Hand-over after the visit to the regional water authority.

They sound reservoirs, river reaches and power-station intakes from a manned launch with a crew of three. They want a small battery-driven, remote-controlled survey boat that two people can carry to the bank. They buy by open tender, together with two neighbouring authorities. We should plan for 200 boats a year.

**Carrying.** No more than 1.2 m long and 0.65 m wide, to fit their vans. No more than 25 kg with sounder and receiver aboard. Each carrying handle must take 265 N.

**Work.** 10 kg payload, instruments included. Five hours at 1.5 m/s on one charge, and headway against a 2 m/s current. It must turn round in a 3 m intake channel and float in 0.25 m of water fully laden. Control range is 800 m.

**Their equipment.** The echo sounder (76 mm across, 380 g) and satellite receiver (930 g) both have 5/8-11 UNC threads, 12 V supply and RS-232. They must sit on one vertical line, the receiver with a clear sky. The depots' chargers finish at 33.6 V. The tender asks for 750 W of electrical drive power at nominal battery voltage.

**Rough use.** Weed, fishing line and gravel banks; air up to 30 °C, water up to 25 °C. It gets run aground (500 N), slewed sideways on the bank (150 N), and knocked by branches (30 N at the top of anything that stands up). Holed and fully laden, it must stay afloat.

**Safety and upkeep.** One button on the boat stops all drive. No 12 mm finger probe may reach a turning propeller from ahead or astern. Field staff must be able to change a propeller on the bank with one hand tool. Depots repair by replacing units, without cutting anything open.

**Price.** Tenders are scored mostly on price. To win, we need a factory cost of about €4,500, without their sounder and receiver.

---

**What has to float**

I start from the laden boat. With the full 10 kg aboard I expect about 30 kg, so it must displace 30 litres within the van's 1.2 × 0.65 m.

A catamaran is the obvious survey platform. Two 1.2 m hulls, 90 mm immersed and with a fullness of 0.6, need 15 / (1.2 × 0.09 × 0.6) = 230 mm of width each. That leaves 190 mm between them, enough for the sounder. It works, but it takes four shells and a bridge, and every cable from hull to hull crosses that bridge. At the price asked I choose one hull, 1,050 mm long and 550 mm wide, with a vertical shaft through it on the centre line.

This moon pool has a 177 mm bore. One 20 mm pole stands in it, with the sounder below and the receiver above, so the two share a vertical line by construction. The sounder's face stays 2 mm above the keel, so that a flat bank cannot touch it. Pole and sounder lift out on one acetal plate held by four M6 thumb screws.

For the shells I weigh three processes. Injection tools for a one-metre hull cannot be paid off over 200 boats a year. A hand laminate would be lighter but costs hours per boat. I form hull, deck and hatch lid from ASA sheet over plugs. The 4 mm sheet for hull and deck ends at about 2.5 mm on average, thinner in deep corners, so rigid foam backs the hull. The deck laps over the hull in an adhesive line about 3 mm thick, which takes up forming scatter.

**Two thrusters and no rudder**

One large propeller would need √2 × 78 = 110 mm to match the disc area of two 78 mm ones. It would still float within 0.25 m, but its rudder cannot turn the boat without driving it ahead, and the intake channel is 3 m wide. Two fixed thrusters, each 152 mm off the centre line, turn the boat on the spot. One propeller is right-handed, the other left-handed.

I expect 50 to 60 N from each at rest. The ideal power for 60 N through the 0.0034 m² disc in a duct is 60^1.5 / √(4 × 1000 × 0.0034) = 126 W. The motor gives 0.6 N m at 4,200 rpm, or 264 W, so the propeller may be under 50% efficient. At 160 rpm per volt the motor makes 0.06 N m per ampere: 10 A rated, and 13.5 A for the 0.8 N m peak. No reducer is needed.

A dry motor needs a shaft seal, which line and grit destroy. I use a flooded outrunner with a potted stator, and plain acetal bushes wetted by the water. Going ahead, the rotor presses on the aft bush: 60 N on 80 mm² is 0.75 MPa. At nearly 2 m/s of rubbing speed that is hard on acetal: 1.5 MPa·m/s is far over its dry limit. A wider thrust washer must be worked out, and wear at full thrust needs an endurance test.

Duct, motor base, cones and propellers are injection-moulded in PBT with 30% glass. These tools are small, most shapes are used twice per boat, and PBT takes up little water, so the tip gap of just over 1 mm stays. A laser-cut stainless guard covers the inlet. A ring between the tail cone's vanes closes the outlet. Two M3 screws free the tail cone and two more the propeller, all with a 2 mm key.

The ducts lie partly sunk in tunnels. Two folded 3 mm aluminium skegs between them touch ground first; the lowest duct screw stays 16 mm above their heels. The 150 N sideways load acts 78 mm below a skeg's flange, which gives 11.7 N m on a 220 × 3 mm section: 35 MPa. Eight blind-tapped pads inside take the skeg and thruster screws, so none of those threads opens the hull.

**Energy and heat**

Eight lithium cells end at 33.6 V, as the chargers do. At 29.6 V nominal, 40 Ah is 1,184 Wh, or 237 W for five hours. Radios, instruments, camera and lamps take a little over 20 W. The 6.5 kg pack sits low under the fore hatch, where it trims the boat level.

The electronics stand in the stern on a floor at 209 mm, a little over 20 mm above my estimated laden waterline there. Sealed in, they would cook. A fan only stirs the hot air, and fins on deck stand in the sun. Instead an aluminium post under each tray reaches through the hull into the thruster's inflow. The soft pad on top has 0.002 / (6 × 0.000707) = 0.47 K/W and the post 0.0975 / (167 × 0.000707) = 0.83 K/W. With the foot and water film I reckon on 1.8 K/W.

**Wiring**

Each drive has its own 20 A fuse and relay on the power board. The stop button drops both relays' coils, while radio and navigation stay alive. Battery, sensor and switch looms cross the middle bay in conduits and pass the aft bulkhead through sealed glands. Each can be renewed on a draw cord. Thruster cables climb the transom and plug in on deck, so no cable pierces the hull under water. Both radio aerials stand at the stern, 360 mm from the receiver's axis to theirs, with plates under the deck to spread a knock.

**Building and opening it**

Pads, posts, pool tube and bulkheads are bonded into the open hull. Foam is poured round them and trimmed, and the floor, glands and looms follow. The deck is fitted out loose, tried dry, then set down wet in adhesive. Afterwards the trays and looms must come out through the lids. Each 228 × 130 mm tray passes the 236 × 142 mm service opening with its units on it. Thrusters unbolt from below with four M5 screws each. Thruster brackets, trays, guards and backing plates are laser-cut, which needs no tooling at this volume.

**Check against the brief**

- Size: met. About 1,070 mm over the cable loops at the stern, and 550 mm wide.
- Mass: not shown yet. My budget is 19.3 kg with instruments, but adding up the pieces gives about 22 kg of the 25 allowed, without wiring and lap adhesive. These must be added and a boat weighed. Formed shells and foam are the price of avoiding a laminate.
- Payload of 10 kg: to be tested afloat. Laden draught is 183 mm by estimate, against 250 mm.
- Five hours, 2 m/s current, 3 m channel: to be tested. Drag comes first: five hours at 1.5 m/s leave the drives about 210 W. The boat's own diagonal is 1.2 m.
- Control range of 800 m: to be tested.
- 33.6 V: met. 750 W: not shown. 2 × 13.5 A × 29.6 V = 799 W, but if the propeller takes 0.6 N m at 4,200 rpm, 0.8 N m needs 4,850 rpm, and 29.6 V gives 4,736 at most. Its pitch must be matched. At the motors' rated 10 A it is 592 W, so how long full throttle can last is to be tested, and how long it must, asked of the buyer.
- Instruments on one line, on their own threads and 12 V: met. RS-232 is wired, but the board's line drivers aren't in the model yet. The sky isn't clear as drawn: both radio aerials rise 300 mm or more above the receiver, up to 45° from its top. A longer pole must be worked out, and reception tested.
- Afloat when holed: to be tested. The foam weighs 1,076 g at 32 kg/m³, so it fills 33.6 litres against a 30 kg boat.
- Heat at 30 °C air: to be tested. I expect radios and controllers near 60 °C. That allows 19 W a tray over 25 °C water; the losses are still to be summed.
- Handles: to be tested. The 28 × 1.5 mm bar sees 265 × 236 / 4 / 786 = 20 MPa. The deck under it needs a proof lift.
- Grounding, slewing, aerial knocks, weed, fishing line and gravel: to be tested. The metal has margin, but the plastic shells would come close to yielding if the slewing load lasted. The keel doubler must be made stiffer.
- 12 mm finger probe: met. The widest radial gap is 10 mm at the inlet and 8.9 mm at the outlet.
- Stop button: met by the circuit. Re-arming hot relays on an empty pack has little margin and needs a trial; lower-voltage coils would widen it.
- Propeller change: to be tested on the bank. It takes four screws and one key, but the thruster's cable runs close behind the duct and has to be held aside.
- Repair by replacing units: met for trays, thrusters, looms, battery and side lamps. A bonded lens would have to be cut off to reach its lamp, so four M4 screws hold each lens down on a sponge gasket, 4.5 mm thick and squeezed to 3 mm. The lamp stands in a window of this gasket, held by an M12 panel nut without adhesive. Its nut and plug are reached through the fore hatch.
- Cost: not costed, so €4,500 isn't shown; parts and labour must be priced. Formed shells, one hull, untooled sheet parts and shared thruster mouldings serve it.

The battery bay is the one space below the waterline without foam. That keeps the pack low, but the flooded trim must be worked out, and foam put beside the pack if needed. I put a leak probe on its floor, which lies 30 mm lower than the pack.

design.py (build123d, millimetres) builds the pieces and their assembly, and ends with product, the parts list, where each made piece names the folder of its shop programs. Its other words: bodies: what moves as one, the first standing still; joins: how the copies of a body hold; joints: a tree, each at 0 in the pose drawn; after: joints that move first; holds_by: the pair that keeps a setting, or hand, or load; loose: taken away before the rest moves; flexible: thin and springy; order: each copy with the way it comes from, and how far; show: about six seconds of the product at work; in_place: wound, tied or threaded where it sits; carries: the load of its use; yearly: how many are made in a year; spec: the ratings, loads, sizes and flows of such a product; drives: what moves each axis; tools: tool points with their payload; balances: it walks, flies, swims or balances; harnesses: wires and cables with their ends, holds and runs, cut to length. Part 1 of 4:

FILE: design.py
import functools
import math

from build123d import *


# ---- Plan at the rub rail. x to starboard, y forward from the transom, z up from the skegs' heels
LENGTH = 1050
STERN_HALF = 258
KNUCKLE = (276, 560)  # where the two straights of a side meet; rounded off to the beam of 550
KNUCKLE_R = 600
ENTRY_ANGLE = 5  # of the forward straight, which runs into the round bow
CORNER_R = 24
RAIL_Z, RAIL_H, RAIL_T = 245, 20, 6
WALL = 2.5

# ---- Hull
LAP_DRAFT = 0.5  # of the hull's lip and the deck's skirt, over the lap
GLUE_LINE = 2.5  # between the hull's lip and the deck's skirt
LIP_INSET = RAIL_T + LAP_DRAFT + WALL + GLUE_LINE
LIP_Z = 241
SHEER_Z = RAIL_Z + RAIL_H - WALL
KEEL_Z, KEEL_HALF, DEADRISE = 81, 110, 11  # flat keel panel and V bottom
FOOT_INSET, FOOT_STERN, FOOT_BOW = 43, 20, 932  # the topsides, run on down to the keel line
ROCKER_Y, ROCKER_Z = 750, 555  # the centre of the forefoot's curve
CHINE_R, KEEL_R, TUNNEL_EDGE_R = 10, 30, 7
THRUSTER_X = 152
TUNNEL_Z, TUNNEL_HALF, TUNNEL_FLARE, TUNNEL_R = 119, 47, 10, 12
TUNNEL_Y, TUNNEL_RAMP = 235, 25  # the roof is level as far as this
POOL_Y, POOL_D = 390, 177  # the moon pool under the well

# ---- Deck
DECK_Z = 347
LEDGE_INSET = 15
TOP_INSET, TOP_STERN, TOP_BOW = 36, 20, 950
DECK_R, ROOT_R = 7.5, 3
WELL_W, WELL_L, WELL_R, WELL_Z, WELL_DRAFT = 268, 264, 24, 260, 5
SCOOP_Z, SCOOP_X, SCOOP_Y, SCOOP_L, SCOOP_SPLAY, SCOOP_DRAFT = 279, 191, 443, 246, 28, 6  # fingers have 33 mm behind the bar and 39 under it
HATCH_Y, HATCH_R, HATCH_AFT, HATCH_AFT_HALF = 722, 202, 645, 166
COAMING_INSET, COAMING_H, COAMING_DRAFT = 7, 15, 10
SERVICE_W, SERVICE_L, SERVICE_Y, SERVICE_R, REBATE = 280, 186, 134, 20, 5
UNDER_DECK = DECK_Z - WALL
BOND = 0.1  # glue film under what is bonded to the shells

# ---- Lids
HATCH_OPENING = 28  # inside the lid's edge
HATCH_GASKET_IN, HATCH_GASKET_W, HATCH_GASKET_T, HATCH_GAP = 16, 12, 8, 5.6  # soft sponge of 14 kPa, squeezed by 30 %
LID_T, STRIKE_T, STRIKE_W = 3, 2, 11  # each latch pulls with about 40 N on the strike frame
COAMING_Z = DECK_Z + COAMING_H
LID_FOOT, LID_Z, LID_R = DECK_Z + 3, COAMING_Z + HATCH_GAP + LID_T, 9
CROWN_INSET, CROWN_H, CROWN_RUN = 65, 4, 15
LATCH_INSET, LATCH_ANGLES, LATCH_AFT_X = 47, (152, 90, 28), 100  # three round the bow and two aft
CAM_REACH, CAM_W, CAM_T, CAM_SQUARE = 28, 14, 3, 6
STRIKE_Z = COAMING_Z - WALL - STRIKE_T
CAM_DROP = LID_Z - STRIKE_Z
SERVICE_T, SERVICE_LAND, SERVICE_GASKET_T = 2, 22, 4.5  # sponge, squeezed by a third
SPACER_D, SPACER_L, SEAL_T = 7, REBATE - SERVICE_T, 1  # the screws clamp through spacers, with a seal under each head
SERVICE_SCREWS = [(i * (SERVICE_W / 2 - 11 - 3 * abs(j)), SERVICE_Y + j * (SERVICE_L / 2 - 11 - 3 * abs(i))) for i in (-1, 0, 1) for j in (-1, 0, 1) if i or j]

# ---- Deck fittings
SIDES = (-1, 1)  # port, starboard
HANDLE_X, HANDLE_Z, HANDLE_D, HANDLE_WALL, HANDLE_SPAN = 233, 332, 28, 1.5, 236
HANDLE_TIP, HANDLE_NOSE_R, HANDLE_REACH, HANDLE_SPIGOT = 17, 9, 9, 12
POST_D, POST_WALL, POST_SINK = 16, 5, 3
HANDLE_COUNTERBORE = (10, 8.5)  # across and deep; each handle's two screws are driven from above
HANDLE_SPACER_D, HANDLE_HOLE = 10, 10.2  # a spacer in the deck's hole takes the screw's clamp off the plastic
BLIND_NUT, CLINCH_BITE = (6.4, 8, 11, 8), 0.1  # its hole, body, height and thread; the closed end keeps the water out
HANDLE_BACKING, HANDLE_BACKING_IN = (260, 36), 9  # its middle lies inboard of the posts
LAMP_Y, LAMP_Z, LENS_T, LENS_BEVEL = 722, 307, 8, 3
LENS_POCKET = (46, 24, 3)  # over the lamp, which stands in a window of the gasket
LAMP_BACK = 7  # its socket reaches through the deck
LENS_OUTLINE = [(-30, -29), (82, -29), (32, 30), (-72, 30)]  # forward and up the slope
LENS_SCREWS = [(-25, -19), (60, -19), (28, 19), (-52, 19)]  # on spacers and sponge like the service lid's
LABEL_XS, LABEL_Z, LABEL_W, LABEL_H, LABEL_T = (-9, 95), 299, 98, 48, 0.5
AERIAL_X, AERIAL_Y = 198, 86
DATA_AERIAL_D, DATA_AERIAL_FOOT, DATA_AERIAL_TOP, DATA_JACK_Z, DATA_PLUG_LEAN = 35, 387, 920, 447, 60
WHIP_D, WHIP_TOP, FERRULE_TOP, WHIP_CAP = 19, 855, 405, (21, 16)
SOCKET_FOOT, SOCKET_TOP, SOCKET_D = (44, 68, 6), 435, 42  # the data aerial's bracket
SOCKET_SCREWS = [(i * 12, j * 27) for i in SIDES for j in SIDES]
SOCKET_EAR, SOCKET_BOLT = 16, (-28, SOCKET_TOP - DECK_Z - 11)
BACKING, BACKING_AT = (69, 130), (183, 97)
NAV_AT, NAV_D, NAV_H = (0, 570), 54, 36
SWITCH_AT, STOP_AT, VENTS_AT = (-112, 588), (197, 200), [(-146, 588), (192, 130)]
POWER_SOCKETS_AT = [(-162, 116), (184, 50)]
WELL_SOCKET_X, WELL_SOCKET_Z = 58, 319
COAX_Y, COAX_Z = 130, 319
DRAIN_X, DRAIN_Z = 190, 218  # just over the stern bay's sole
KEEL_DRAIN_AT = (28, 805)  # where the battery bay's water gathers ashore
SLEEVE_Z, SLEEVE_L, MOTOR_CABLE_D, SLEEVE_LIFT, SLEEVE_WALL, SLEEVE_MOUTH = 167, 58, 8.5, 6, 1.5, 7.5
EYE_Z, EYE_ANGLE = 305, 7  # camera and obstacle sensor, each side of the stem
SMALL_NECK, LARGE_NECK, NECK_PITCH, PANEL_NUT_H = 12, 16, 1, 3  # each fitting comes with its nut and O-ring; one pitch for all, and no rings drawn
NECK_FLAT, NECK_PLAY = 1, 0.15  # a flat clocks each neck in a D hole and takes its torque; a latch has two
NECK_L, SWITCH_L, SOCKET_H, PLUG_THREAD, LATCH_H = 14, 26, 5, 9, 2.5
POWER_PLUG_L, WELL_PLUG_L, COAX_EXIT = 38, 60, (0, 16, 11.5)
SWITCH_PIVOT, SWITCH_THROW, STOP_TRAVEL = 6, 26, 3
N_THREAD = 15.875  # N-type socket, 5/8-24 UNEF
SMA_THREAD, SMA_PITCH = 6.35, 25.4 / 36  # 1/4-36 UNS

# ---- Structure inside
SHEET_T, BEND_R, PLATE_T = 1.5, 2, 3
BULKHEAD_YS, BULKHEAD_T = (241, 625), 2  # their outer faces
BULKHEAD_GAP, BEAD_W, BEAD_LAP = 2, 7, 3  # a bead of adhesive takes up the shells' scatter, so that the deck lands on the hull's rim alone
LOOM_XS, LOOM_DS = (-185, -140, 150), (5.4, 13, 11)  # switch, sensor and battery looms: where they run, and how thick
CONDUITS, CONDUIT_YS = [(10, 14), (17, 23), (17, 23)], (262, 570)  # bore and outside, and their ends. They stay tied in the middle bay; a loom is renewed through them on a draw cord
GLAND_Z, GLAND_NECK, GLAND_PITCH, GLAND_THREAD, GLAND_FLATS, GLAND_H, GLAND_NUT = 265, 25, 1.5, 9, 30, 30, (32, 6)  # M25; their dome nuts face the service opening
GROMMET_Z, GROMMET_HOLE, GROMMET_BORE = 226, 30, 24
LIMBER_X, LIMBER_D = 226, 12  # the middle bay drains into the battery bay
HAND_HOLE, HAND_HOLE_Z = (320, 70), 283  # from the hatch to the nuts and plugs of switch, vent, navigation head and well sockets
POOL_WALL, RING_T, POOL_FOOT_D, POOL_FLANGE_D = 2.5, 12, 198, 226
POOL_PLAY, POOL_GAP, POOL_LEAD_IN = 0.25, 3, 1.5  # the tube stands in the hull's hole, and ends short of the deck inside the flange
FLANGE_HOLE, M5_INSERT_HOLE, M4_INSERT_HOLE, M3_INSERT_HOLE = (7, 9.5), (6, 14), (5, 10), (4, 8.5)  # across and deep, for heat-set inserts
PAYLOAD_PCD = 205  # payload flange: four M6
FOAM_Z, BOW_FOAM_Y = 207, 820  # 34 litres of rigid closed-cell foam fill the hull this high, all but the battery bay
SOLE_T, SOLE_INSET, SOLE_STERN, SOLE_NOTCH = 2, 23, 18, (24, 18)  # the floor of the stern bay, over the laden waterline; notched round each drain
SOLE_Z = FOAM_Z + SOLE_T
PAD = (44, 20, 17)  # bonded in while its screws locate it; its threads are blind, so that no screw opens the hull
PAD_PITCH, PAD_THREAD, PAD_DRILL_DEPTH, PAD_YS = 26, 12, 14.5, (46, 208)  # the drill's point leaves a floor of 1.2
SKEG_X, SKEG_Y, SKEG_L, SKEG_SWEEP, SKEG_T, SKEG_R = 86, 140, 220, 48, 3, 4  # ashore the boat must heel 18 degrees before a duct touches
SKEG_FLANGE, SKEG_SHOE, SHOE_R, SKEG_SCREW_X, SKEG_PAD_Y = 30, 20, 8, 19, 60
DOUBLER, DOUBLER_T = (176, 192), 3  # under all four skeg pads, from tunnel to tunnel
KEEL_SHOE, KEEL_SHOE_Y, KEEL_SHOE_RAMP = (20, 220, 10), 772, 30  # the forefoot is beached on it
BATTERY, BATTERY_Y, BATTERY_SOCKET, BATTERY_BOSS, MAT_T = (250, 130, 115), 700, (60, 38), 4, 4  # so far aft that the boat floats level
BEARER, BEARER_X, BEARER_PITCH = (12, 136, 24), 60, 80
BATTERY_SCREWS = [(i * BEARER_X, j * BEARER_PITCH / 2) for i in SIDES for j in SIDES]
CRADLE_T, CRADLE_PLAY, CRADLE_H, CRADLE_END_H, STRAP_X = 2, 1, 40, 20, 95
CRADLE_WINDOW, MAT_WINDOW_W = (92, 96, 8), 36  # the tray is open between its bearers, the mat also over each strap
FLARE_L, FLARE_ANGLE, FLARE_W, FLARE_RISE = 12, 30, 156, 3  # lips that lead the battery in; those of the sides stand between the straps
TRAY, TRAY_X, TRAY_Y, TRAY_LIP, STANDOFF_L = (228, 130), 116, 134, 10, 10  # each tray passes the service opening
TRAY_RAIL, TRAY_RAIL_XS, TRAY_PITCH = (12, 124, 12), (-108, -12, 12, 108), 110  # and its screws lie under that opening
TRAY_Z = SOLE_Z + TRAY_RAIL[2]
TRAY_TOP, BOARD_Z, BOARD_T = TRAY_Z + SHEET_T, TRAY_Z + STANDOFF_L, 1.6
HEAT_POST_D, HEAT_POST_Y, HEAT_POST_PLAY = 30, 158, 0.5  # one under each tray: 1.8 K/W to the water. The foam is trimmed to a gauge on their tops
HEAT_FOOT_D, HEAT_FOOT_L, HEAT_FOOT_CHAMFER, HEAT_FOOT_ROOM = 20, 9.5, 1.5, 23  # the foot passes the tunnel's roof and the thruster's bracket
THERMAL_PAD_T, THERMAL_GAP = 3, 2  # the tray's screws squeeze the pad by a third
HEAT_POST_L = TRAY_Z - THERMAL_GAP - TUNNEL_Z - WALL
POWER_BOARD, POWER_BOARD_AT = (150, 96), (81, 134)
CONTROL_BOARD, CONTROL_BOARD_AT = (110, 70), (-61, 121)
BOARD_HOLE_IN = 5
ESC, ESCS_AT = (36, 72, 18), [Pos(side * 209, 120) for side in SIDES]
MODEM, MODEM_AT = (30, 57, 13), Pos(-60, 175) * Rot(Z=-90)
DATA_RADIO, DATA_RADIO_AT = (64, 96, 24), Pos(-153, 134)
LEAK_PROBE, LEAK_PROBES = (24, 12, 8), [Pos(-70, 28, SOLE_Z), Pos(-60, 800, KEEL_Z + WALL)]  # on the stern bay's sole, and on the battery bay's floor, 30 mm under the pack
TIE_MOUNT_W, TIE_MOUNT_H, TIE_Y, TIE_PITCH, TUNNEL_TIE = 19, 5, 470, 78, (92, 98)
PH2_MOUTH, PH4_MOUTH, GH6_MOUTH, SMA_MOUTH = (6.2, 4.9, 4.5), (10.2, 4.9, 4.5), (9.2, 4.6, 3), (8.4, 4)  # sockets behind the fittings
GH4_MOUTH = (6.6, 4.6, 3)  # JST GH 4 on the 5 V navigation head, which the well's 12 V plugs beside it do not fit
LUG, LUG_T = 5, 2  # from a unit's end to its screw
ESC_SOCKETS, ESC_LEADS = {"phases": (0, 25, 19.4, 8.4, 8)}, {"supply": (0, -29), "signal": (0, -17)}
MODEM_SOCKETS = {"serial": (0, -18, 12.7, 6.1, 5), "aerial": (0, 18, 8.4, 8.4, 4)}
DATA_RADIO_SOCKETS = {"serial": (14, -34, 15.2, 6.1, 5), "aerial": (-16, -34, 8.4, 8.4, 4), "camera": (-10, 32, 11.9, 6.9, 13)}  # JST XH, SMA, RJ45 without its latch notch

# ---- Thruster: z forward along its shaft from the duct's lip, y up
THRUSTER_Y, THRUSTER_Z = 145, 65
DUCT_BORE, DUCT_D, DUCT_L, DUCT_PARTING = 80, 90, 56, -14
DRAFT, POCKET_DRAFT, POD_WALL = 1, 0.5, 2.2
DUCT_BOSS_D, DUCT_BOSS_X, DUCT_BOSS_ZS = 8, 8, (-24, -44)
DUCT_PAD = TUNNEL_Z - PLATE_T - THRUSTER_Z
PAD_SCREW_HEAD = 6.72  # ISO 10642 M3
DUCT_INSERTS = [(i * DUCT_BOSS_X, z) for i in SIDES for z in DUCT_BOSS_ZS]
POD_D, POD_AFT, POD_FRONT, TAIL_FRONT, TAIL_TIP = 42, -9, 4, -48, -84
EAR_R, EAR_T, EAR_BOSS_L, VANE_ANGLE, VANE_T = 46, 2.5, 11, 45, 3  # two screws free the tail cone, two more the propeller
FOOT_R, FOOT_W, FOOT_L, FOOT_Z, FOOT_SEAT = 44, 9, 10, -8, 47
FOOT_H, FOOT_PLAY, ARM_T, ARM_SWEEP, FINGER_RING_R = 9, 0.15, 4, 28, 30.5
FOOT_NUT, FOOT_NUT_R = (3, 5.5, 2.4), 40.5  # each foot holds an M3 nut in a pocket
GUARD_D, GUARD_T = 90, 2
TUBE_D, TUBE_BORE, TUBE_FRONT, TUBE_AFT, TUBE_FLANGE_D, TUBE_FLANGE_T = 12, 8, 4, -34, 36, 5
NOSE_SCREW_R, NOSE_SCREW_Z = 13, 9.5
LEAD_ANGLE, LEAD_R, LEAD_D, LEAD_HOLE, LEAD_Z = 45, 11.8, 9.4, 10, 30  # the stator's potted cable entry
STATOR_D, STATOR_L = 30, 27
ROTOR_D, ROTOR_FRONT, ROTOR_AFT, ROTOR_END = 37, -6, -42, 6
SHAFT_D, FIT, END_PLAY, FLAT, LEAD_IN, BORE_LEAD_IN = 6, 0.05, 0.1, 0.5, 0.5, 0.3
BUSH_BORE = 6.08  # as sold; pressing closes it to 6.03, which leaves 0.08 round the shaft
BUSH_L, BUSH_FLANGE, COLLAR_D, COLLAR_L = 8, 1, 12, 8
COLLAR_SCREW_L = 3  # it lies within the collar, which turns close by the stator's cable entry
COLLAR_Z = TUBE_FRONT + BUSH_FLANGE + END_PLAY
SHAFT_FRONT, FLAT_W, FLAT_ZS = 14, 5, (ROTOR_AFT + 3.5, COLLAR_Z + COLLAR_L / 2)
PROP_D, PROP_PITCH, PROP_BLADES, PROP_Z, PROP_END, PROP_SCREW_R = 78, 84, 3, -29, 3, 10
BLADE = [(15, 24, 4.5), (24, 31, 3.8), (32, 35, 3), (40, 33, 2.4)]  # radius, chord, thickness
BLADE_EDGE, BLADE_SECTOR = 0.8, 70

# ---- Payload: sounder and survey receiver on one pole
PAYLOAD_D, PAYLOAD_T, WINDOW_D, WINDOW_R = 228, 10, 44, 58
POLE_D, POLE_WALL, POLE_FOOT, POLE_TOP = 20, 2, 153, 483
STUD_D, STUD_PITCH, STUD_L, STUD_COLLAR, STUD_SPIGOT = 15.875, 25.4 / 11, 21, 4, 24  # 5/8-11 UNC survey thread
STUD_RELIEF_D, STUD_RELIEF_W, STUD_CHAMFER = 12.6, 5, 1.5
CLAMP, CLAMP_SLIT, CLAMP_BOLT_Y, CLAMP_SCREWS = (32, 56, 20), 7, 19, [(-9, -20), (9, -20)]
SOUNDER_D, SOUNDER_H, SOUNDER_Z, SOUNDER_LEAD = 76, 42, KEEL_Z + 2, (28, 0)
RECEIVER_CORNER, RECEIVER_FLANK, RECEIVER_TURN, RECEIVER_JACK = 114, 86, 10, (-26, 8)
RECEIVER_ROWS = [(0, 0.45), (8, 0.72), (20, 0.89), (36, 0.97)]  # height and scale of the bowl under the bumper
RECEIVER_SEAM = 2.5  # the groove between bowl and cover
RECEIVER_BAND, RECEIVER_DOME = 10, [(0, 0.97), (8, 0.9), (15, 0.7), (19, 0.35)]


def tan(degrees):
    return math.tan(math.radians(degrees))


def cos(degrees):
    return math.cos(math.radians(degrees))


def sin(degrees):
    return math.sin(math.radians(degrees))


def plan(z, side, stern=None, bow=None, corner=None):
    """The boat's plan at height z: its sides lie so far inside the rail, its transom and stem at these y."""
    stern = side if stern is None else stern
    bow = LENGTH - side if bow is None else bow
    x, y = KNUCKLE[0] - side, KNUCKLE[1]
    radius = (x - (bow - y) * tan(ENTRY_ANGLE)) * cos(ENTRY_ANGLE) / (1 - sin(ENTRY_ANGLE))
    shoulder = (radius * cos(ENTRY_ANGLE), bow - radius + radius * sin(ENTRY_ANGLE))
    half = [(STERN_HALF - side + (KNUCKLE[0] - STERN_HALF) * stern / y, stern), (x, y), shoulder]
    with BuildSketch(Plane.XY.offset(z)) as outline:
        with BuildLine():
            Polyline(*[(-u, v) for u, v in reversed(half)], *half)
            ThreePointArc(shoulder, (0, bow), (-shoulder[0], shoulder[1]))
        make_face()
        fillet(outline.vertices().group_by(Axis.Y)[1], KNUCKLE_R)
        fillet(outline.vertices().group_by(Axis.Y)[0], corner or CORNER_R - side)
    return outline.sketch


def creases(part):
    """The edges of a part at which two faces meet at an angle."""
    faces = {}
    for face in part.faces():
        for edge in face.edges():
            faces.setdefault(edge, []).append(face)
    return ShapeList(e for e, f in faces.items() if len(f) == 2 and f[0].normal_at(e @ 0.5).dot(f[1].normal_at(e @ 0.5)) < 0.995)


def tunnel(inset):
    """Room for one thruster: a level roof aft, and a ramp that leads the water in."""
    roof, half, drop = TUNNEL_Z + inset, TUNNEL_HALF + inset * tan(45 - TUNNEL_FLARE / 2), 90
    knee = TUNNEL_Y + inset * tan(TUNNEL_RAMP / 2)
    with BuildPart() as room:
        with BuildSketch(Plane.YZ) as side:
            Polygon((0, roof - drop), (knee + drop / tan(TUNNEL_RAMP), roof - drop), (knee, roof), (0, roof), align=None)
            fillet(side.vertices().group_by(Axis.Y)[-1].sort_by(Axis.X)[-1], 60 + inset)
        extrude(amount=100, both=True)
        with BuildSketch(Plane.XZ):
            Polygon((-half - 100 * tan(TUNNEL_FLARE), roof - 100), (half + 100 * tan(TUNNEL_FLARE), roof - 100),
                    (half - 10 * tan(TUNNEL_FLARE), roof + 10), (10 * tan(TUNNEL_FLARE) - half, roof + 10), align=None)
        extrude(amount=600, both=True, mode=Mode.INTERSECT)
        fillet(creases(room.part).filter_by(lambda e: e.center().Y > 1 and e.center().Z > roof - drop + 1), TUNNEL_R + inset)
    return room.part


@functools.cache
def hull_body(inset, top):
    """The hull as a solid up to the height top; with an inset, the room inside it."""
    depth, lip = LIP_Z - KEEL_Z, LIP_INSET + LAP_DRAFT
    lean = [(FOOT_INSET - lip) / depth, (FOOT_STERN - lip) / depth, (LENGTH - FOOT_BOW - lip) / depth]
    side, stern, bow = [lip + slope * LIP_Z + inset * math.hypot(1, slope) for slope in lean]
    upper = [lip + inset * math.hypot(1, slope) for slope in lean]
    corner = CORNER_R - lip - inset
    sections = [plan(0, side, stern, LENGTH - bow, corner), plan(LIP_Z, upper[0], upper[1], LENGTH - upper[2], corner),
                plan(top, lip + inset - LAP_DRAFT * (top - LIP_Z) / (SHEER_Z - LIP_Z))]
    apex = KEEL_Z - KEEL_HALF * tan(DEADRISE) + inset / cos(DEADRISE)
    way = tunnel(inset)
    with BuildPart() as bottom:
        with BuildSketch(Plane.XZ.offset(-ROCKER_Y)) as vee:
            Polygon((0, apex), (300, apex + 300 * tan(DEADRISE)), (300, ROCKER_Z - 20), (-300, ROCKER_Z - 20), (-300, apex + 300 * tan(DEADRISE)), align=None)
            fillet(vee.vertices().sort_by(Axis.Y)[0], 60 - inset)
        extrude(vee.sketch, amount=ROCKER_Y)
        revolve(vee.sketch, Axis((0, ROCKER_Y, ROCKER_Z), (1, 0, 0)), 80)
        split(bisect_by=Plane.XY.offset(KEEL_Z + inset))
        fillet(level(bottom.part, KEEL_Z + inset).filter_by(lambda e: e.center().Y > 1), KEEL_R - inset)
    with BuildPart() as body:
        loft(sections, ruled=True)
        add(bottom.part, mode=Mode.INTERSECT)
        fillet(creases(body.part).filter_by(lambda e: e.center().Z < LIP_Z - 5), CHINE_R - inset)
        with Locations((THRUSTER_X, 0), (-THRUSTER_X, 0)):
            add(way, mode=Mode.SUBTRACT)
        fillet(creases(body.part).filter_by(lambda e: e.center().Z < LIP_Z - 5), TUNNEL_EDGE_R - inset)
    return body.part


def hatch_plan(z, inset, corner=45):
    """The fore hatch: round ahead, with its aft corners cut."""
    with BuildSketch(Plane.XY.offset(z)) as outline:
        with BuildLine():
            Polyline((-HATCH_R, HATCH_Y), (-HATCH_AFT_HALF, HATCH_AFT), (HATCH_AFT_HALF, HATCH_AFT), (HATCH_R, HATCH_Y))
            ThreePointArc((HATCH_R, HATCH_Y), (0, HATCH_Y + HATCH_R), (-HATCH_R, HATCH_Y))
        make_face()
        if inset:
            offset(amount=-inset, kind=Kind.INTERSECTION)
        fillet(outline.vertices(), corner - inset)
    return outline.sketch


def scoop_plan(z, grow):
    """The starboard handle's scoop, open to the side."""
    x, half = SCOOP_X - grow, SCOOP_L / 2 + grow * tan(45 - SCOOP_SPLAY / 2)
    out = half + (300 - x) * tan(SCOOP_SPLAY)
    with BuildSketch(Plane.XY.offset(z)) as outline:
        Polygon((x, SCOOP_Y + half), (x, SCOOP_Y - half), (300, SCOOP_Y - out), (300, SCOOP_Y + out), align=None)
        fillet(outline.vertices().group_by(Axis.X)[0], 14 + grow)
    return outline.sketch


def panel(z, y, width, length, radius, grow=0):
    """A rounded rectangle on the centre line."""
    with BuildSketch(Plane.XY.offset(z)) as outline:
        with Locations((0, y)):
            RectangleRounded(width + 2 * grow, length + 2 * grow, radius + grow)
    return outline.sketch


def level(part, z):
    return creases(part).filter_by(lambda e: abs((e @ 0.3).Z - z) < 0.01 and abs((e @ 0.7).Z - z) < 0.01)


@functools.cache
def deck_body(inset, bottom):
    """The deck as a solid down to the height bottom; with an inset, the room under it."""
    ledge, top, rise = RAIL_Z + RAIL_H - inset, DECK_Z - inset, DECK_Z - RAIL_Z - RAIL_H
    lean = [(edge - LEDGE_INSET) / rise for edge in (TOP_INSET, TOP_STERN, LENGTH - TOP_BOW)]
    foot = [LEDGE_INSET + inset * (math.hypot(1, slope) - slope) for slope in lean]
    head = [edge + slope * rise for edge, slope in zip(foot, lean)]
    corner = CORNER_R - LEDGE_INSET - inset
    skirt = [plan(z, RAIL_T + inset + LAP_DRAFT * (z - RAIL_Z) / RAIL_H) for z in (bottom, ledge)]
    slopes = [plan(z, side, stern, LENGTH - bow, corner) for z, (side, stern, bow) in ((ledge, foot), (top, head))]
    scoop = [scoop_plan(SCOOP_Z - inset + h, inset + (h - inset) * tan(SCOOP_DRAFT)) for h in (0, 70)]
    well = [panel(z, POOL_Y, WELL_W, WELL_L, WELL_R, inset + (z - DECK_Z) * tan(WELL_DRAFT)) for z in (WELL_Z - inset, DECK_Z + 1)]
    coaming = [hatch_plan(top + h, COAMING_INSET + inset + (h - inset) * tan(COAMING_DRAFT)) for h in (0, COAMING_H)]
    rebate = [panel(top - REBATE + h, SERVICE_Y, SERVICE_W, SERVICE_L, SERVICE_R, inset * tan(30) + h * tan(30)) for h in (0, REBATE + 1)]
    with BuildPart() as scoops:
        loft(scoop, ruled=True)
        mirror(about=Plane.YZ)
    with BuildPart() as body:
        loft(skirt, ruled=True)
        fillet(level(body.part, ledge), WALL + GLUE_LINE - inset)
        loft(slopes, ruled=True)
        fillet(level(body.part, ledge), ROOT_R + inset)
        add(scoops.part, mode=Mode.SUBTRACT)
        fillet(level(body.part, SCOOP_Z - inset).filter_by(lambda e: abs(e.center().X) < SCOOP_X + 45), 4 + inset)
        fillet(creases(body.part).filter_by(lambda e: e.center().Z > ledge + 5), DECK_R - inset)
        loft(well, ruled=True, mode=Mode.SUBTRACT)
        fillet(level(body.part, top), DECK_R - inset)
        fillet(level(body.part, WELL_Z - inset), DECK_R + inset)
        loft(coaming, ruled=True)
        fillet(level(body.part, top), 3 + inset)
        fillet(level(body.part, top + COAMING_H), DECK_R - inset)
        loft(rebate, ruled=True, mode=Mode.SUBTRACT)
        fillet(level(body.part, top), 6 - inset)
        fillet(level(body.part, top - REBATE), ROOT_R + inset)
    return body.part


# ---- Places on the shells: z points out of the boat

UP, DOWN = (Align.CENTER, Align.CENTER, Align.MIN), (Align.CENTER, Align.CENTER, Align.MAX)
X, Y, Z = Vector(1, 0, 0), Vector(0, 1, 0), Vector(0, 0, 1)
RISE = DECK_Z - RAIL_Z - RAIL_H


def on_deck(at):
    return Plane((*at, DECK_Z))


def on_side(side, y, z):
    """On the deck's sloping side; y of the plane runs up the slope."""
    along = (KNUCKLE[0] - STERN_HALF) / KNUCKLE[1] if y < KNUCKLE[1] else -tan(ENTRY_ANGLE)
    lean = (TOP_INSET - LEDGE_INSET) / RISE
    x = KNUCKLE[0] + along * (y - KNUCKLE[1]) - TOP_INSET + lean * (DECK_Z - z)
    return Plane((side * x, y, z), x_dir=(along, side, 0), z_dir=(side, -along, lean))


def on_stern(x, z):
    lean = (TOP_STERN - LEDGE_INSET) / RISE
    return Plane((x, TOP_STERN - lean * (DECK_Z - z), z), x_dir=(1, 0, 0), z_dir=(0, -1, lean))


def on_transom(x, z):
    lean = (FOOT_STERN - LIP_INSET - LAP_DRAFT) / (LIP_Z - KEEL_Z)
    return Plane((x, FOOT_STERN - lean * (z - KEEL_Z), z), x_dir=(1, 0, 0), z_dir=(0, -1, -lean))


def on_well(x, z):
    return Plane((x, POOL_Y + WELL_L / 2 - (DECK_Z - z) * tan(WELL_DRAFT), z), x_dir=(1, 0, 0), z_dir=(0, -1, tan(WELL_DRAFT)))


def on_bow(angle):
    ray = Axis((0, HATCH_Y, EYE_Z), (sin(angle), cos(angle), 0))
    point, normal = max(deck_body(0, RAIL_Z).find_intersection_points(ray), key=lambda hit: hit[0].Y)
    return Plane(point, x_dir=Vector(0, 0, 1).cross(normal), z_dir=normal)


def polar(radius, angle):
    return radius * cos(angle), radius * sin(angle)


def board_holes(size, at=(0, 0)):
    return [(at[0] + i * (size[0] / 2 - BOARD_HOLE_IN), at[1] + j * (size[1] / 2 - BOARD_HOLE_IN)) for i in (-1, 0, 1) for j in SIDES]


def lug_holes(size, place=Pos()):
    return [tuple((place * Pos(Y=j * (size[1] / 2 + LUG))).position)[:2] for j in SIDES]


LAMPS = [on_side(side, LAMP_Y, LAMP_Z) for side in SIDES]
LENS_SEATS = [place.location * Pos(Z=SPACER_L) for place in LAMPS]
LENS_SCREWS_AT = [place.location * Pos(side * x, y) for side, place in zip(SIDES, LAMPS) for x, y in LENS_SCREWS]
DRAINS = [*[on_transom(side * DRAIN_X, DRAIN_Z) for side in SIDES], Plane((*KEEL_DRAIN_AT, KEEL_Z), X, -Z)]
SLEEVES = [on_transom(side * THRUSTER_X, SLEEVE_Z) for side in SIDES]
WELL_SOCKETS = [on_well(side * WELL_SOCKET_X, WELL_SOCKET_Z) for side in SIDES]
POWER_SOCKETS, VENTS = [on_deck(at) for at in POWER_SOCKETS_AT], [on_deck(at) for at in VENTS_AT]
NAV, SWITCH, STOP = on_deck(NAV_AT), on_deck(SWITCH_AT), on_deck(STOP_AT)
BRACKET, WHIP = [on_deck((side * AERIAL_X, AERIAL_Y)) for side in SIDES]
COAX = on_side(-1, COAX_Y, COAX_Z)
DATA_JACK = Plane((-AERIAL_X, AERIAL_Y + DATA_AERIAL_D / 2, DATA_JACK_Z), x_dir=(-cos(DATA_PLUG_LEAN), 0, -sin(DATA_PLUG_LEAN)), z_dir=(0, 1, 0))
CAMERA, RANGER = on_bow(-EYE_ANGLE), on_bow(EYE_ANGLE)
SMALL_FITTINGS = [SWITCH, *VENTS, COAX, *LAMPS]
LARGE_FITTINGS = [NAV, STOP, WHIP, *POWER_SOCKETS, *WELL_SOCKETS, CAMERA, RANGER]
FLATTED = [(SWITCH, SMALL_NECK), (COAX, SMALL_NECK), *[(place, LARGE_NECK) for place in LARGE_FITTINGS]]
LATCHES = [*[Pos(0, HATCH_Y, LID_Z) * Rot(Z=angle) * Pos(HATCH_R - LATCH_INSET, 0) for angle in LATCH_ANGLES],
           *[Pos(side * LATCH_AFT_X, HATCH_AFT + LATCH_INSET, LID_Z) * Rot(Z=-90) for side in SIDES]]
HANDLE_FEET = [Pos(side * HANDLE_X, SCOOP_Y + end * HANDLE_SPAN / 2, SCOOP_Z) * Rot(Z=90 * end) for side in SIDES for end in SIDES]
HEAT_POSTS_AT = [(side * THRUSTER_X, HEAT_POST_Y) for side in SIDES]
HEAT_POSTS = [Pos(*at, TUNNEL_Z + WALL) for at in HEAT_POSTS_AT]
PADS_AT = [(side * THRUSTER_X, y) for side in SIDES for y in PAD_YS]
THRUSTER_SCREWS = [(x + i * PAD_PITCH / 2, y) for x, y in PADS_AT for i in SIDES]
SKEGS = [Pos(side * SKEG_X, SKEG_Y) * Rot(Z=90 + 90 * side) for side in SIDES]  # flanges inboard, shoes outboard
SKEG_HOLES = [(SKEG_SCREW_X, j * SKEG_PAD_Y + i * PAD_PITCH / 2) for j in SIDES for i in SIDES]
SKEG_SCREWS = [tuple((place * Pos(*at)).position)[:2] for place in SKEGS for at in SKEG_HOLES]
PADS = [*[Pos(*at, TUNNEL_Z + WALL) for at in PADS_AT],
        *[place * Pos(SKEG_SCREW_X, j * SKEG_PAD_Y, KEEL_Z + WALL + DOUBLER_T) * Rot(Z=90) for place in SKEGS for j in SIDES]]
PAYLOAD_SCREWS = [polar(PAYLOAD_PCD / 2, 45 + 90 * k) for k in range(4)]
DUCT_HOLES = [Rot(Z=90 * k) * Pos(FOOT_SEAT, 0, FOOT_Z) * Rot(Y=90) for k in range(4)]
NOSE_SCREWS = [polar(NOSE_SCREW_R, LEAD_ANGLE + side * 90) for side in SIDES]
TAIL_SCREWS = [polar(side * EAR_R, VANE_ANGLE) for side in SIDES]
TRAY_SCREWS = [(x, TRAY_Y + j * TRAY_PITCH / 2) for x in TRAY_RAIL_XS for j in SIDES]
STANDOFFS_AT = board_holes(CONTROL_BOARD, CONTROL_BOARD_AT) + board_holes(POWER_BOARD, POWER_BOARD_AT)
UNIT_SCREWS = [hole for size, at in [(MODEM, MODEM_AT), (DATA_RADIO, DATA_RADIO_AT), (ESC, ESCS_AT[0]), (ESC, ESCS_AT[1])] for hole in lug_holes(size, at)]


def profile(*points):
    """Half a section (radius, z), to be revolved about z."""
    with BuildSketch(Plane.XZ) as half:
        Polygon(*points, align=None)
    return half.sketch


def hexagon(flats, z):
    with BuildSketch(Plane.XY.offset(z)) as outline:
        RegularPolygon(flats / 2, 6, major_radius=False)
    return outline.sketch


def d_hole(neck, flats=1):
    """The cut-out for a neck with so many flats."""
    with BuildSketch() as outline:
        Circle(neck / 2 + NECK_PLAY)
        with PolarLocations(neck / 2 - NECK_FLAT + NECK_PLAY, flats):
            Rectangle(neck, neck, align=(Align.MIN, Align.CENTER), mode=Mode.SUBTRACT)
    return outline.sketch


# ---- Shells and lids

def make_hull():
    outside, room = hull_body(0, SHEER_Z - BOND), hull_body(WALL, SHEER_Z + 10)
    with BuildPart() as hull:
        add(outside)
        add(room, mode=Mode.SUBTRACT)
        with Locations((0, POOL_Y, KEEL_Z)):
            Cylinder(POOL_D / 2 + POOL_WALL + POOL_PLAY, 4 * WALL, mode=Mode.SUBTRACT)
        with Locations(*[(*at, TUNNEL_Z) for at in THRUSTER_SCREWS], *[(*at, KEEL_Z) for at in SKEG_SCREWS]):
            Cylinder(5.5 / 2, 4 * WALL, mode=Mode.SUBTRACT)
        with Locations(*HEAT_POSTS):
            Cylinder((HEAT_FOOT_D + HEAT_POST_PLAY) / 2, 4 * WALL, mode=Mode.SUBTRACT)
        with Locations(*DRAINS):
            Cylinder((SMALL_NECK + 0.5) / 2, 4 * WALL, mode=Mode.SUBTRACT)
    return hull.part


def make_deck():
    outside, room = deck_body(0, RAIL_Z), deck_body(WALL, RAIL_Z - 10)
    with BuildPart() as deck:
        add(outside)
        add(room, mode=Mode.SUBTRACT)
        extrude(hatch_plan(COAMING_Z, HATCH_OPENING), 2 * WALL, both=True, mode=Mode.SUBTRACT)
        extrude(service_plan(DECK_Z - REBATE, SERVICE_LAND), 2 * WALL, both=True, mode=Mode.SUBTRACT)
        with Locations((0, POOL_Y, WELL_Z)):
            Cylinder(POOL_D / 2, 4 * WALL, mode=Mode.SUBTRACT)
            with Locations(*PAYLOAD_SCREWS):
                Cylinder(6.6 / 2, 4 * WALL, mode=Mode.SUBTRACT)
        with Locations(*[(*at, DECK_Z - REBATE) for at in SERVICE_SCREWS], *[BRACKET.from_local_coords(at) for at in SOCKET_SCREWS], *LENS_SCREWS_AT):
            Cylinder(4.5 / 2, 4 * WALL, mode=Mode.SUBTRACT)
        with Locations(*HANDLE_FEET):
            Cylinder(HANDLE_HOLE / 2, 4 * WALL, mode=Mode.SUBTRACT)
        with Locations(*VENTS, *LAMPS):
            Cylinder((SMALL_NECK + 0.5) / 2, 4 * WALL, mode=Mode.SUBTRACT)
        extrude([place * d_hole(neck).face() for place, neck in FLATTED], 2 * WALL, both=True, mode=Mode.SUBTRACT)
    return deck.part


def make_rub_rail():
    with BuildPart() as rail:
        extrude(plan(RAIL_Z, 0), RAIL_H, dir=(0, 0, 1))
        fillet(creases(rail.part), RAIL_T - 1)
        loft([plan(RAIL_Z, RAIL_T), plan(RAIL_Z + RAIL_H, RAIL_T + LAP_DRAFT)], ruled=True, mode=Mode.SUBTRACT)
    return rail.part


def lid_body(inset, bottom):
    """The fore hatch's lid as a solid; with an inset, the room under it."""
    top = LID_Z - inset
    with BuildPart() as body:
        loft([hatch_plan(z, inset + (z - LID_FOOT) * tan(COAMING_DRAFT)) for z in (bottom, top)], ruled=True)
        fillet(level(body.part, top), LID_R - inset)
        loft([hatch_plan(top + h, CROWN_INSET + CROWN_RUN * h / CROWN_H, CROWN_INSET + CROWN_RUN + 12) for h in (0, CROWN_H)], ruled=True)
        fillet(level(body.part, top), 12 + inset)
        fillet(level(body.part, top + CROWN_H), 30 - inset)
    return body.part


def make_hatch_lid():
    outside, room = lid_body(0, LID_FOOT), lid_body(LID_T, LID_FOOT - 5)
    with BuildPart() as lid:
        add(outside)
        add(room, mode=Mode.SUBTRACT)
        extrude([place * d_hole(LARGE_NECK, 2).face() for place in LATCHES], 2 * LID_T, both=True, mode=Mode.SUBTRACT)
    return lid.part


def make_hatch_gasket():
    with BuildPart() as gasket:
        extrude(hatch_plan(0, HATCH_GASKET_IN), HATCH_GASKET_T)
        extrude(hatch_plan(0, HATCH_GASKET_IN + HATCH_GASKET_W), HATCH_GASKET_T, mode=Mode.SUBTRACT)
    return gasket.part


def make_strike_frame():
    with BuildPart() as frame:
        extrude(hatch_plan(0, HATCH_OPENING - STRIKE_W), STRIKE_T)
        extrude(hatch_plan(0, HATCH_OPENING), STRIKE_T, mode=Mode.SUBTRACT)
    return frame.part


def service_plan(z, inset):
    return panel(z, SERVICE_Y, SERVICE_W - 2 * inset, SERVICE_L - 2 * inset, max(SERVICE_R - inset, 12))


def service_plate(thickness, inset, hole, frame):
    with BuildPart() as plate:
        extrude(service_plan(0, inset), thickness)
        if frame:
            extrude(service_plan(0, SERVICE_LAND), thickness, mode=Mode.SUBTRACT)
        with Locations(*SERVICE_SCREWS):
            Hole(hole / 2)
    return plate.part


def make_service_lid():
    return service_plate(SERVICE_T, -0.5, 4.5, frame=False)


def make_service_gasket():
    return service_plate(SERVICE_GASKET_T, 2, SPACER_D, frame=True)


def make_nut_frame():
    return service_plate(SHEET_T, 2, 5.4, frame=True)


def make_latch_cam():
    with BuildPart() as cam:
        with BuildSketch():
            with Locations(((CAM_REACH - CAM_W / 2) / 2, 0)):
                SlotOverall(CAM_REACH + CAM_W / 2, CAM_W)
            Rectangle(CAM_SQUARE + 0.2, CAM_SQUARE + 0.2, mode=Mode.SUBTRACT)
        extrude(amount=CAM_T)
    return cam.part


# ---- Structure inside

def bulkhead_outline(y):
    """The section of hull and deck at y, less the gap for the bead. It lies flat: its y is the boat's z."""
    cut, inset = Plane.XZ.offset(-y), WALL + BULKHEAD_GAP
    lower, upper = [cut.to_local_coords(section(room, cut).face()) for room in (hull_body(inset, SHEER_Z + 10), deck_body(inset, RAIL_Z - 10))]
    with BuildSketch() as above:
        add(upper)
        split(bisect_by=Plane.XZ.offset(-SHEER_Z), keep=Keep.BOTTOM)
    with BuildSketch() as outline:
        add(lower)
        split(bisect_by=Plane.XZ.offset(BULKHEAD_GAP - SHEER_Z))
        with Locations((0, SHEER_Z)):
            Rectangle(above.sketch.bounding_box().size.X, 2 * BULKHEAD_GAP, align=(Align.CENTER, Align.MAX))
        add(above.sketch)
    return outline.sketch


def make_aft_bulkhead():
    outline = bulkhead_outline(BULKHEAD_YS[0])
    with BuildPart() as wall:
        extrude(outline, BULKHEAD_T, dir=-Z)
        with Locations(*[(x, GLAND_Z) for x in LOOM_XS]):
            Hole(GLAND_NECK / 2 + NECK_PLAY)
    return wall.part


def make_fore_bulkhead():
    outline = bulkhead_outline(BULKHEAD_YS[1])
    with BuildPart() as wall:
        extrude(outline, BULKHEAD_T, dir=Z)
        with Locations(*[(x, GROMMET_Z) for x in LOOM_XS]):
            Hole(GROMMET_HOLE / 2)
        with Locations(*[(side * LIMBER_X, FOAM_Z + LIMBER_D / 4) for side in SIDES]):
            Hole(LIMBER_D / 2)
        with BuildSketch():
            with Locations((0, HAND_HOLE_Z)):
                RectangleRounded(*HAND_HOLE, 25)
        extrude(amount=BULKHEAD_T, mode=Mode.SUBTRACT)
    return wall.part


@functools.cache
def bead(n, to_deck=False):
    """The adhesive along the edge of the aft (0) or fore (1) bulkhead: against the hull or, above the hull's rim, against the deck."""
    middle, outline = Plane.XZ.offset(SIDES[n] * BULKHEAD_T / 2 - BULKHEAD_YS[n]), bulkhead_outline(BULKHEAD_YS[n])
    room, side = (deck_body(WALL, RAIL_Z - 10), Align.MIN) if to_deck else (hull_body(WALL, SHEER_Z + 10), Align.MAX)
    box = outline.bounding_box()
    bare = scale(outline, (1 - 2 * BEAD_LAP / box.size.X, 1 - 2 * BEAD_LAP / box.size.Y, 1), about=box.center())
    with BuildPart() as strip:
        with Locations(middle.location * Pos(Y=SHEER_Z)):
            Box(LENGTH, DECK_Z, BEAD_W, align=(Align.CENTER, side, Align.CENTER))
        add(room, mode=Mode.INTERSECT)
        extrude(middle * outline, BULKHEAD_T / 2, both=True, mode=Mode.SUBTRACT)
        extrude(middle * bare, BEAD_W, both=True, mode=Mode.SUBTRACT)
    return strip.part


POOL_L = WELL_Z - WALL - POOL_GAP - KEEL_Z


def make_pool_tube():
    with BuildPart() as tube:
        Cylinder(POOL_D / 2 + POOL_WALL, POOL_L, align=UP)
        Hole(POOL_D / 2)
    return tube.part


def make_pool_foot():
    with BuildPart() as ring:
        Cylinder(POOL_FOOT_D / 2, RING_T, align=UP)
        Hole(POOL_D / 2 + POOL_WALL + BOND)
    return ring.part


def make_pool_flange():
    with BuildPart() as ring:
        Cylinder(POOL_FLANGE_D / 2, RING_T, align=UP)
        Hole(POOL_D / 2 + POOL_WALL + BOND)
        chamfer(ring.edges().group_by(Axis.Z)[0].sort_by(SortBy.RADIUS)[0], POOL_LEAD_IN)
        with Locations(*[(*at, RING_T) for at in PAYLOAD_SCREWS]):
            Hole(FLANGE_HOLE[0] / 2, FLANGE_HOLE[1])  # blind, for the inserts
    return ring.part


def foam(aft, fore, *buried):
    """Poured into the hull between these two y, round what is bonded there, and trimmed level."""
    room = hull_body(WALL, SHEER_Z + 10)
    with BuildPart() as fill:
        with Locations((0, aft)):
            Box(LENGTH, fore - aft, FOAM_Z, align=(Align.CENTER, Align.MIN, Align.MIN))
        add(room, mode=Mode.INTERSECT)
        for piece in buried:
            add(piece, mode=Mode.SUBTRACT)
    return fill.part

def make_stern_foam():
    with BuildPart() as pads:
        extrude(panel(KEEL_Z, SKEG_Y, *DOUBLER, 12), WALL + DOUBLER_T)
        with Locations(*[place * Pos(Z=PAD[2]) for place in PADS]):
            Box(*PAD[:2], PAD[2] + WALL, align=DOWN)
        with Locations(*HEAT_POSTS_AT):
            Cylinder(HEAT_POST_D / 2, TRAY_Z, align=UP)
    return foam(0, BULKHEAD_YS[0], pads.part, bead(0))


def make_middle_foam():
    with BuildPart() as pool:
        with Locations((0, POOL_Y, KEEL_Z)):
            Cylinder(POOL_D / 2 + POOL_WALL, POOL_L, align=UP)
            Cylinder(POOL_FOOT_D / 2, WALL + RING_T, align=UP)
    return foam(BULKHEAD_YS[0] + BULKHEAD_T, BULKHEAD_YS[1] - BULKHEAD_T, pool.part, bead(0), bead(1))


def make_bow_foam():
    return foam(BOW_FOAM_Y, LENGTH)


def make_sole():
    with BuildPart() as sole:
        extrude(plan(0, SOLE_INSET, SOLE_STERN, corner=10), SOLE_T, dir=Z)
        split(bisect_by=Plane.XZ.offset(-BULKHEAD_YS[0]))
        chamfer(sole.edges().filter_by(Axis.Z).group_by(Axis.Y)[-1], BEAD_W)
        with BuildSketch():
            with Locations(*[(side * DRAIN_X, SOLE_STERN) for side in SIDES]):
                RectangleRounded(*SOLE_NOTCH, 4)
            with Locations(*HEAT_POSTS_AT):
                Circle(HEAT_POST_D / 2 + HEAT_POST_PLAY)
        extrude(amount=SOLE_T, mode=Mode.SUBTRACT)
    return sole.part


def make_heat_post():
    """Leads a tray's heat into the water just ahead of a thruster. Its shoulder, at z = 0, is bonded inside the hull."""
    with BuildPart() as post:
        Cylinder(HEAT_POST_D / 2, HEAT_POST_L, align=UP)
        Cylinder(HEAT_FOOT_D / 2, HEAT_FOOT_L, align=DOWN)
        chamfer(post.edges().sort_by(Axis.Z)[0], HEAT_FOOT_CHAMFER)
        chamfer(post.edges().sort_by(Axis.Z)[-1], LEAD_IN)
    return post.part


def make_keel_doubler():
    with BuildPart() as plate:
        extrude(panel(0, SKEG_Y, *DOUBLER, 12), DOUBLER_T)
        with Locations(*SKEG_SCREWS):
            Hole(5.5 / 2)
    return plate.part


def make_keel_shoe():
    width, length, depth = KEEL_SHOE
    with BuildPart() as shoe:
        with BuildSketch(Plane.YZ):
            Trapezoid(length, depth, KEEL_SHOE_RAMP, align=(Align.CENTER, Align.MIN))
        extrude(amount=width / 2, both=True)
    return shoe.part


def make_hull_pad():
    with BuildPart() as pad:
        Box(*PAD, align=UP)
        with GridLocations(PAD_PITCH, 0, 2, 1):  # M5 from below
            Hole(5 / 2, PAD_THREAD)
            Hole(4.2 / 2, PAD_DRILL_DEPTH)
    return pad.part


def folded(thickness, radius, *corners):
    """The section of a sheet whose middle runs by these corners."""
    with BuildSketch() as sheet:
        with BuildLine():
            FilletPolyline(*corners, radius=radius + thickness / 2)
        trace(line_width=thickness)
    return sheet.sketch


def skeg_blade():
    """The skeg from the side: along the boat, and up."""
    half = [(SKEG_L / 2 - SKEG_SWEEP, 0), (SKEG_L / 2 - SKEG_SWEEP, 18), (SKEG_L / 2, KEEL_Z - 18), (SKEG_L / 2, KEEL_Z)]
    with BuildSketch() as blade:
        Polygon(*half, *[(-y, z) for y, z in reversed(half)], align=None)
    return blade.sketch


def make_skeg():
    top, sole = KEEL_Z - SKEG_T / 2, SKEG_T / 2
    with BuildPart() as skeg:
        extrude(Plane.XZ * folded(SKEG_T, SKEG_R, (SKEG_FLANGE, top), (0, top), (0, sole), (-SKEG_SHOE, sole)), SKEG_L / 2, both=True)
        extrude(Plane.YZ * skeg_blade(), SKEG_FLANGE, both=True, mode=Mode.INTERSECT)
        fillet(skeg.edges().filter_by(Axis.Z).group_by(Axis.X)[0], SHOE_R)
        with Locations(*SKEG_HOLES):
            Hole(5.5 / 2)
    return skeg.part


def insert_bar(size, pitch, hole):
    with BuildPart() as bar:
        Box(*size, align=UP)
        with Locations((0, 0, size[2])), GridLocations(0, pitch, 1, 2):
            Hole(hole[0] / 2, hole[1])
    return bar.part


def make_bearer():
    return insert_bar(BEARER, BEARER_PITCH, M5_INSERT_HOLE)


def make_tray_rail():
    return insert_bar(TRAY_RAIL, TRAY_PITCH, M4_INSERT_HOLE)


def channel(width, height, thickness, flared=False):
    """The section of a sheet with both edges folded up, and perhaps flared from that height on."""
    x = (width - thickness) / 2
    half = [(x, thickness / 2), (x, height)] + [(x + FLARE_L * sin(FLARE_ANGLE), height + FLARE_L * cos(FLARE_ANGLE))] * flared
    return folded(thickness, BEND_R, *[(-u, v) for u, v in reversed(half)], *half)


CRADLE = [size + 2 * (CRADLE_PLAY + CRADLE_T) for size in BATTERY[:2]]
CRADLE_NOTCH = BEND_R + CRADLE_T + 2  # corner relief


def make_battery_tray():
    with BuildPart() as tray:
        extrude(Plane.YZ * channel(CRADLE[1], CRADLE_H, CRADLE_T), CRADLE[0] / 2 - CRADLE_NOTCH, both=True)
        extrude(Plane.YZ * channel(CRADLE[1], CRADLE_H + FLARE_RISE, CRADLE_T, flared=True), FLARE_W / 2, both=True)
        extrude(Plane.XZ * channel(CRADLE[0], CRADLE_END_H, CRADLE_T, flared=True), CRADLE[1] / 2 - CRADLE_NOTCH, both=True)
        with Locations(*BATTERY_SCREWS):
            Hole(5.5 / 2)
        with BuildSketch():
            RectangleRounded(*CRADLE_WINDOW)
        extrude(amount=CRADLE_T, mode=Mode.SUBTRACT)
    return tray.part


def make_tray_mat():
    with BuildPart() as mat:
        with BuildSketch():
            RectangleRounded(BATTERY[0] - 4, BATTERY[1] - 4, 8)
            with Locations(*BATTERY_SCREWS):
                Circle(6, mode=Mode.SUBTRACT)
            RectangleRounded(*CRADLE_WINDOW, mode=Mode.SUBTRACT)
            with GridLocations(2 * STRAP_X, 0, 2, 1):
                RectangleRounded(MAT_WINDOW_W, *CRADLE_WINDOW[1:], mode=Mode.SUBTRACT)
        extrude(amount=MAT_T)
    return mat.part


def unit_tray(side):
    """It lies as in the boat, to port or to starboard."""
    with BuildPart() as tray:
        extrude(Pos(side * TRAY_X, TRAY_Y) * (Plane.YZ * channel(TRAY[1], TRAY_LIP, SHEET_T)), TRAY[0] / 2, both=True)
        for diameter, places in ((4.5, TRAY_SCREWS), (4.2, STANDOFFS_AT + UNIT_SCREWS)):
            with Locations(*[at for at in places if side * at[0] > 0]):
                Hole(diameter / 2)
    return tray.part


def make_electronics_tray():
    return unit_tray(-1)


def make_power_tray():
    return unit_tray(1)


def bare_board(size):
    with BuildPart() as board:
        Box(*size, BOARD_T, align=UP)
        with Locations(*board_holes(size)):
            Hole(3.2 / 2)
    return board.part


def make_power_board():
    return bare_board(POWER_BOARD)


def make_control_board():
    return bare_board(CONTROL_BOARD)


# ---- Deck fittings

HANDLE_L = HANDLE_SPAN - 2 * HANDLE_REACH


def make_handle_bar():
    with BuildPart() as bar:
        Cylinder(HANDLE_D / 2, HANDLE_L)
        Hole(HANDLE_D / 2 - HANDLE_WALL)
    return bar.part


HANDLE_SPIGOT_D = HANDLE_D - 2 * (HANDLE_WALL + BOND)
POST_L = HANDLE_Z - HANDLE_D / 2 + POST_SINK - SCOOP_Z


def make_handle_end():
    """A domed plug for the bar. Its post stands at z = 0, along x."""
    with BuildPart() as end:
        with Locations((0, 0, -HANDLE_REACH)):
            Cylinder(HANDLE_D / 2, HANDLE_REACH + HANDLE_TIP, rotation=(0, 0, 180), align=UP)
            Cylinder(HANDLE_SPIGOT_D / 2, HANDLE_SPIGOT, align=DOWN)
        fillet(end.edges().sort_by(Axis.Z)[-1], HANDLE_NOSE_R)
        chamfer(end.edges().sort_by(Axis.Z)[0], LEAD_IN)
        with Locations(Location((HANDLE_D / 2, 0, 0), (0, 90, 0))):
            CounterBoreHole(5.5 / 2, POST_D / 2 + 0.25, POST_SINK, HANDLE_D)
        with Locations(Location((-HANDLE_D / 2, 0, 0), (0, -90, 0))):
            Hole(HANDLE_COUNTERBORE[0] / 2, HANDLE_COUNTERBORE[1])
    return end.part


def make_handle_post():
    with BuildPart() as post:
        Cylinder(POST_D / 2, POST_L, align=UP)
        Hole(POST_D / 2 - POST_WALL)
    return post.part


def make_handle_backing():
    with BuildPart() as plate:
        with BuildSketch():
            with Locations((0, HANDLE_BACKING_IN)):
                RectangleRounded(*HANDLE_BACKING, 8)
            with GridLocations(HANDLE_SPAN, 0, 2, 1):
                Circle(BLIND_NUT[0] / 2, mode=Mode.SUBTRACT)
        extrude(amount=PLATE_T)
    return plate.part


def make_starboard_lens():
    with BuildPart() as lens:
        with BuildSketch() as outline:
            Polygon(*LENS_OUTLINE, align=None)
            fillet(outline.vertices(), 6)
        extrude(amount=LENS_T)
        chamfer(lens.edges().group_by(Axis.Z)[-1], LENS_BEVEL)
        with BuildSketch():
            RectangleRounded(*LENS_POCKET[:2], 4)
        extrude(amount=LENS_POCKET[2], mode=Mode.SUBTRACT)
        with Locations(*LENS_SCREWS):
            Hole(4.5 / 2)
    return lens.part


def make_port_lens():
    other = make_starboard_lens()
    with BuildPart() as lens:
        mirror(other, about=Plane.YZ)
    return lens.part


def lens_sheet(thickness, hole):
    """A sheet of the starboard lens's outline, about z = 0. Turned over, it fits to port."""
    with BuildPart() as sheet:
        with BuildSketch() as outline:
            Polygon(*LENS_OUTLINE, align=None)
            fillet(outline.vertices(), 6)
            RectangleRounded(*LENS_POCKET[:2], 4, mode=Mode.SUBTRACT)  # room for the lamp and its nut
            with Locations(*LENS_SCREWS):
                Circle(hole / 2, mode=Mode.SUBTRACT)
        extrude(amount=thickness / 2, both=True)
    return sheet.part


def make_lens_gasket():
    return lens_sheet(SERVICE_GASKET_T, SPACER_D)


def make_lens_backing():
    return lens_sheet(SHEET_T, 5.4)


def make_stern_plate():
    with BuildPart() as plate:
        with BuildSketch():
            RectangleRounded(LABEL_W, LABEL_H, 3)
        extrude(amount=LABEL_T)
    return plate.part


def make_aerial_bracket():
    """A slit socket that one bolt draws round the data aerial."""
    height, seat, radius = SOCKET_TOP - DECK_Z, DATA_AERIAL_FOOT - DECK_Z, SOCKET_D / 2
    with BuildPart() as bracket:
        with BuildSketch():
            RectangleRounded(*SOCKET_FOOT[:2], 7)
        extrude(amount=SOCKET_FOOT[2])
        Cylinder(radius, height, align=UP)
        with BuildSketch(Plane.YZ):  # ribs fore and aft
            Trapezoid(SOCKET_FOOT[1], seat + 16, 76, align=(Align.CENTER, Align.MIN))
        extrude(amount=2.5, both=True)
        with BuildSketch(Plane.XZ):  # ears
            with Locations((SOCKET_BOLT[0] + 3, SOCKET_BOLT[1])):
                RectangleRounded(20, 20, 4)
        extrude(amount=SOCKET_EAR / 2, both=True)
        with Locations((0, 0, height)):
            CounterSinkHole(DATA_AERIAL_D / 2 + 0.1, DATA_AERIAL_D / 2 + 1, height - seat, 90)
            Hole(DATA_AERIAL_D / 2 - 1.2)
            with Locations((-radius, 0)):
                Box(SOCKET_D, 2, height - seat, align=DOWN, mode=Mode.SUBTRACT)
        with Locations(Location((SOCKET_BOLT[0], 0, SOCKET_BOLT[1]), (90, 0, 0)), Location((0, 0, SOCKET_FOOT[2] + 3), (0, 90, 0))):
            Hole(4.5 / 2)  # the bolt, and a drain
        with Locations(*SOCKET_SCREWS):
            Hole(4.5 / 2)
        split(bisect_by=Plane.XY.offset(BOND))  # bedded in sealant
    return bracket.part


def quarter_backing(side, sockets, diameter, holes):
    """Bonded under a stern quarter, it leads the aerial's moment to the deck's stiff edges, and keeps the sockets from turning."""
    with BuildPart() as plate:
        with BuildSketch():
            with Locations((side * BACKING_AT[0], BACKING_AT[1])):
                RectangleRounded(*BACKING, 6)
            with Locations(*holes):
                Circle(diameter / 2, mode=Mode.SUBTRACT)
        extrude(amount=PLATE_T)
        extrude([Pos(at) * d_hole(LARGE_NECK).face() for at in sockets], PLATE_T, mode=Mode.SUBTRACT)
    return plate.part


def make_bracket_backing():
    return quarter_backing(-1, POWER_SOCKETS_AT[:1], 5.4, [(x - AERIAL_X, y + AERIAL_Y) for x, y in SOCKET_SCREWS])


def make_whip_backing():
    return quarter_backing(1, [(AERIAL_X, AERIAL_Y), POWER_SOCKETS_AT[1]], SMALL_NECK + 1, VENTS_AT[1:])


def make_cable_sleeve():
    """A channel on the transom. The thruster's cable snaps in between its lips, and out again to change the thruster."""
    throat = SLEEVE_LIFT + math.sqrt(MOTOR_CABLE_D ** 2 - SLEEVE_MOUTH ** 2) / 2
    with BuildPart() as sleeve:
        with BuildSketch(Plane.XZ):
            Trapezoid(MOTOR_CABLE_D + 9, 2.5, 70, align=(Align.CENTER, Align.MIN))
            with Locations((0, SLEEVE_LIFT)):
                Circle(MOTOR_CABLE_D / 2 + SLEEVE_WALL)
                Circle(MOTOR_CABLE_D / 2, mode=Mode.SUBTRACT)
            with Locations((0, throat)):
                Trapezoid(SLEEVE_MOUTH + 10 * tan(30), 5, 60, rotation=180, align=(Align.CENTER, Align.MAX), mode=Mode.SUBTRACT)
        extrude(amount=SLEEVE_L / 2, both=True)
    return sleeve.part


# ---- Thruster

def ear_relief():
    """The room ahead of the two bosses that carry the tail cone."""
    boss = EAR_BOSS_L - DUCT_L
    with BuildPart() as room:
        with BuildSketch(*[Plane.XZ.rotated((0, 0, VANE_ANGLE + turn)) for turn in (0, 180)]):
            Polygon((DUCT_D / 2, DUCT_PARTING), (DUCT_D / 2 + 0.6, boss), (EAR_R + DUCT_BOSS_D, boss), (EAR_R + DUCT_BOSS_D + 2, DUCT_PARTING), align=None)
        extrude(amount=DUCT_BOSS_D, both=True)
    return room.part
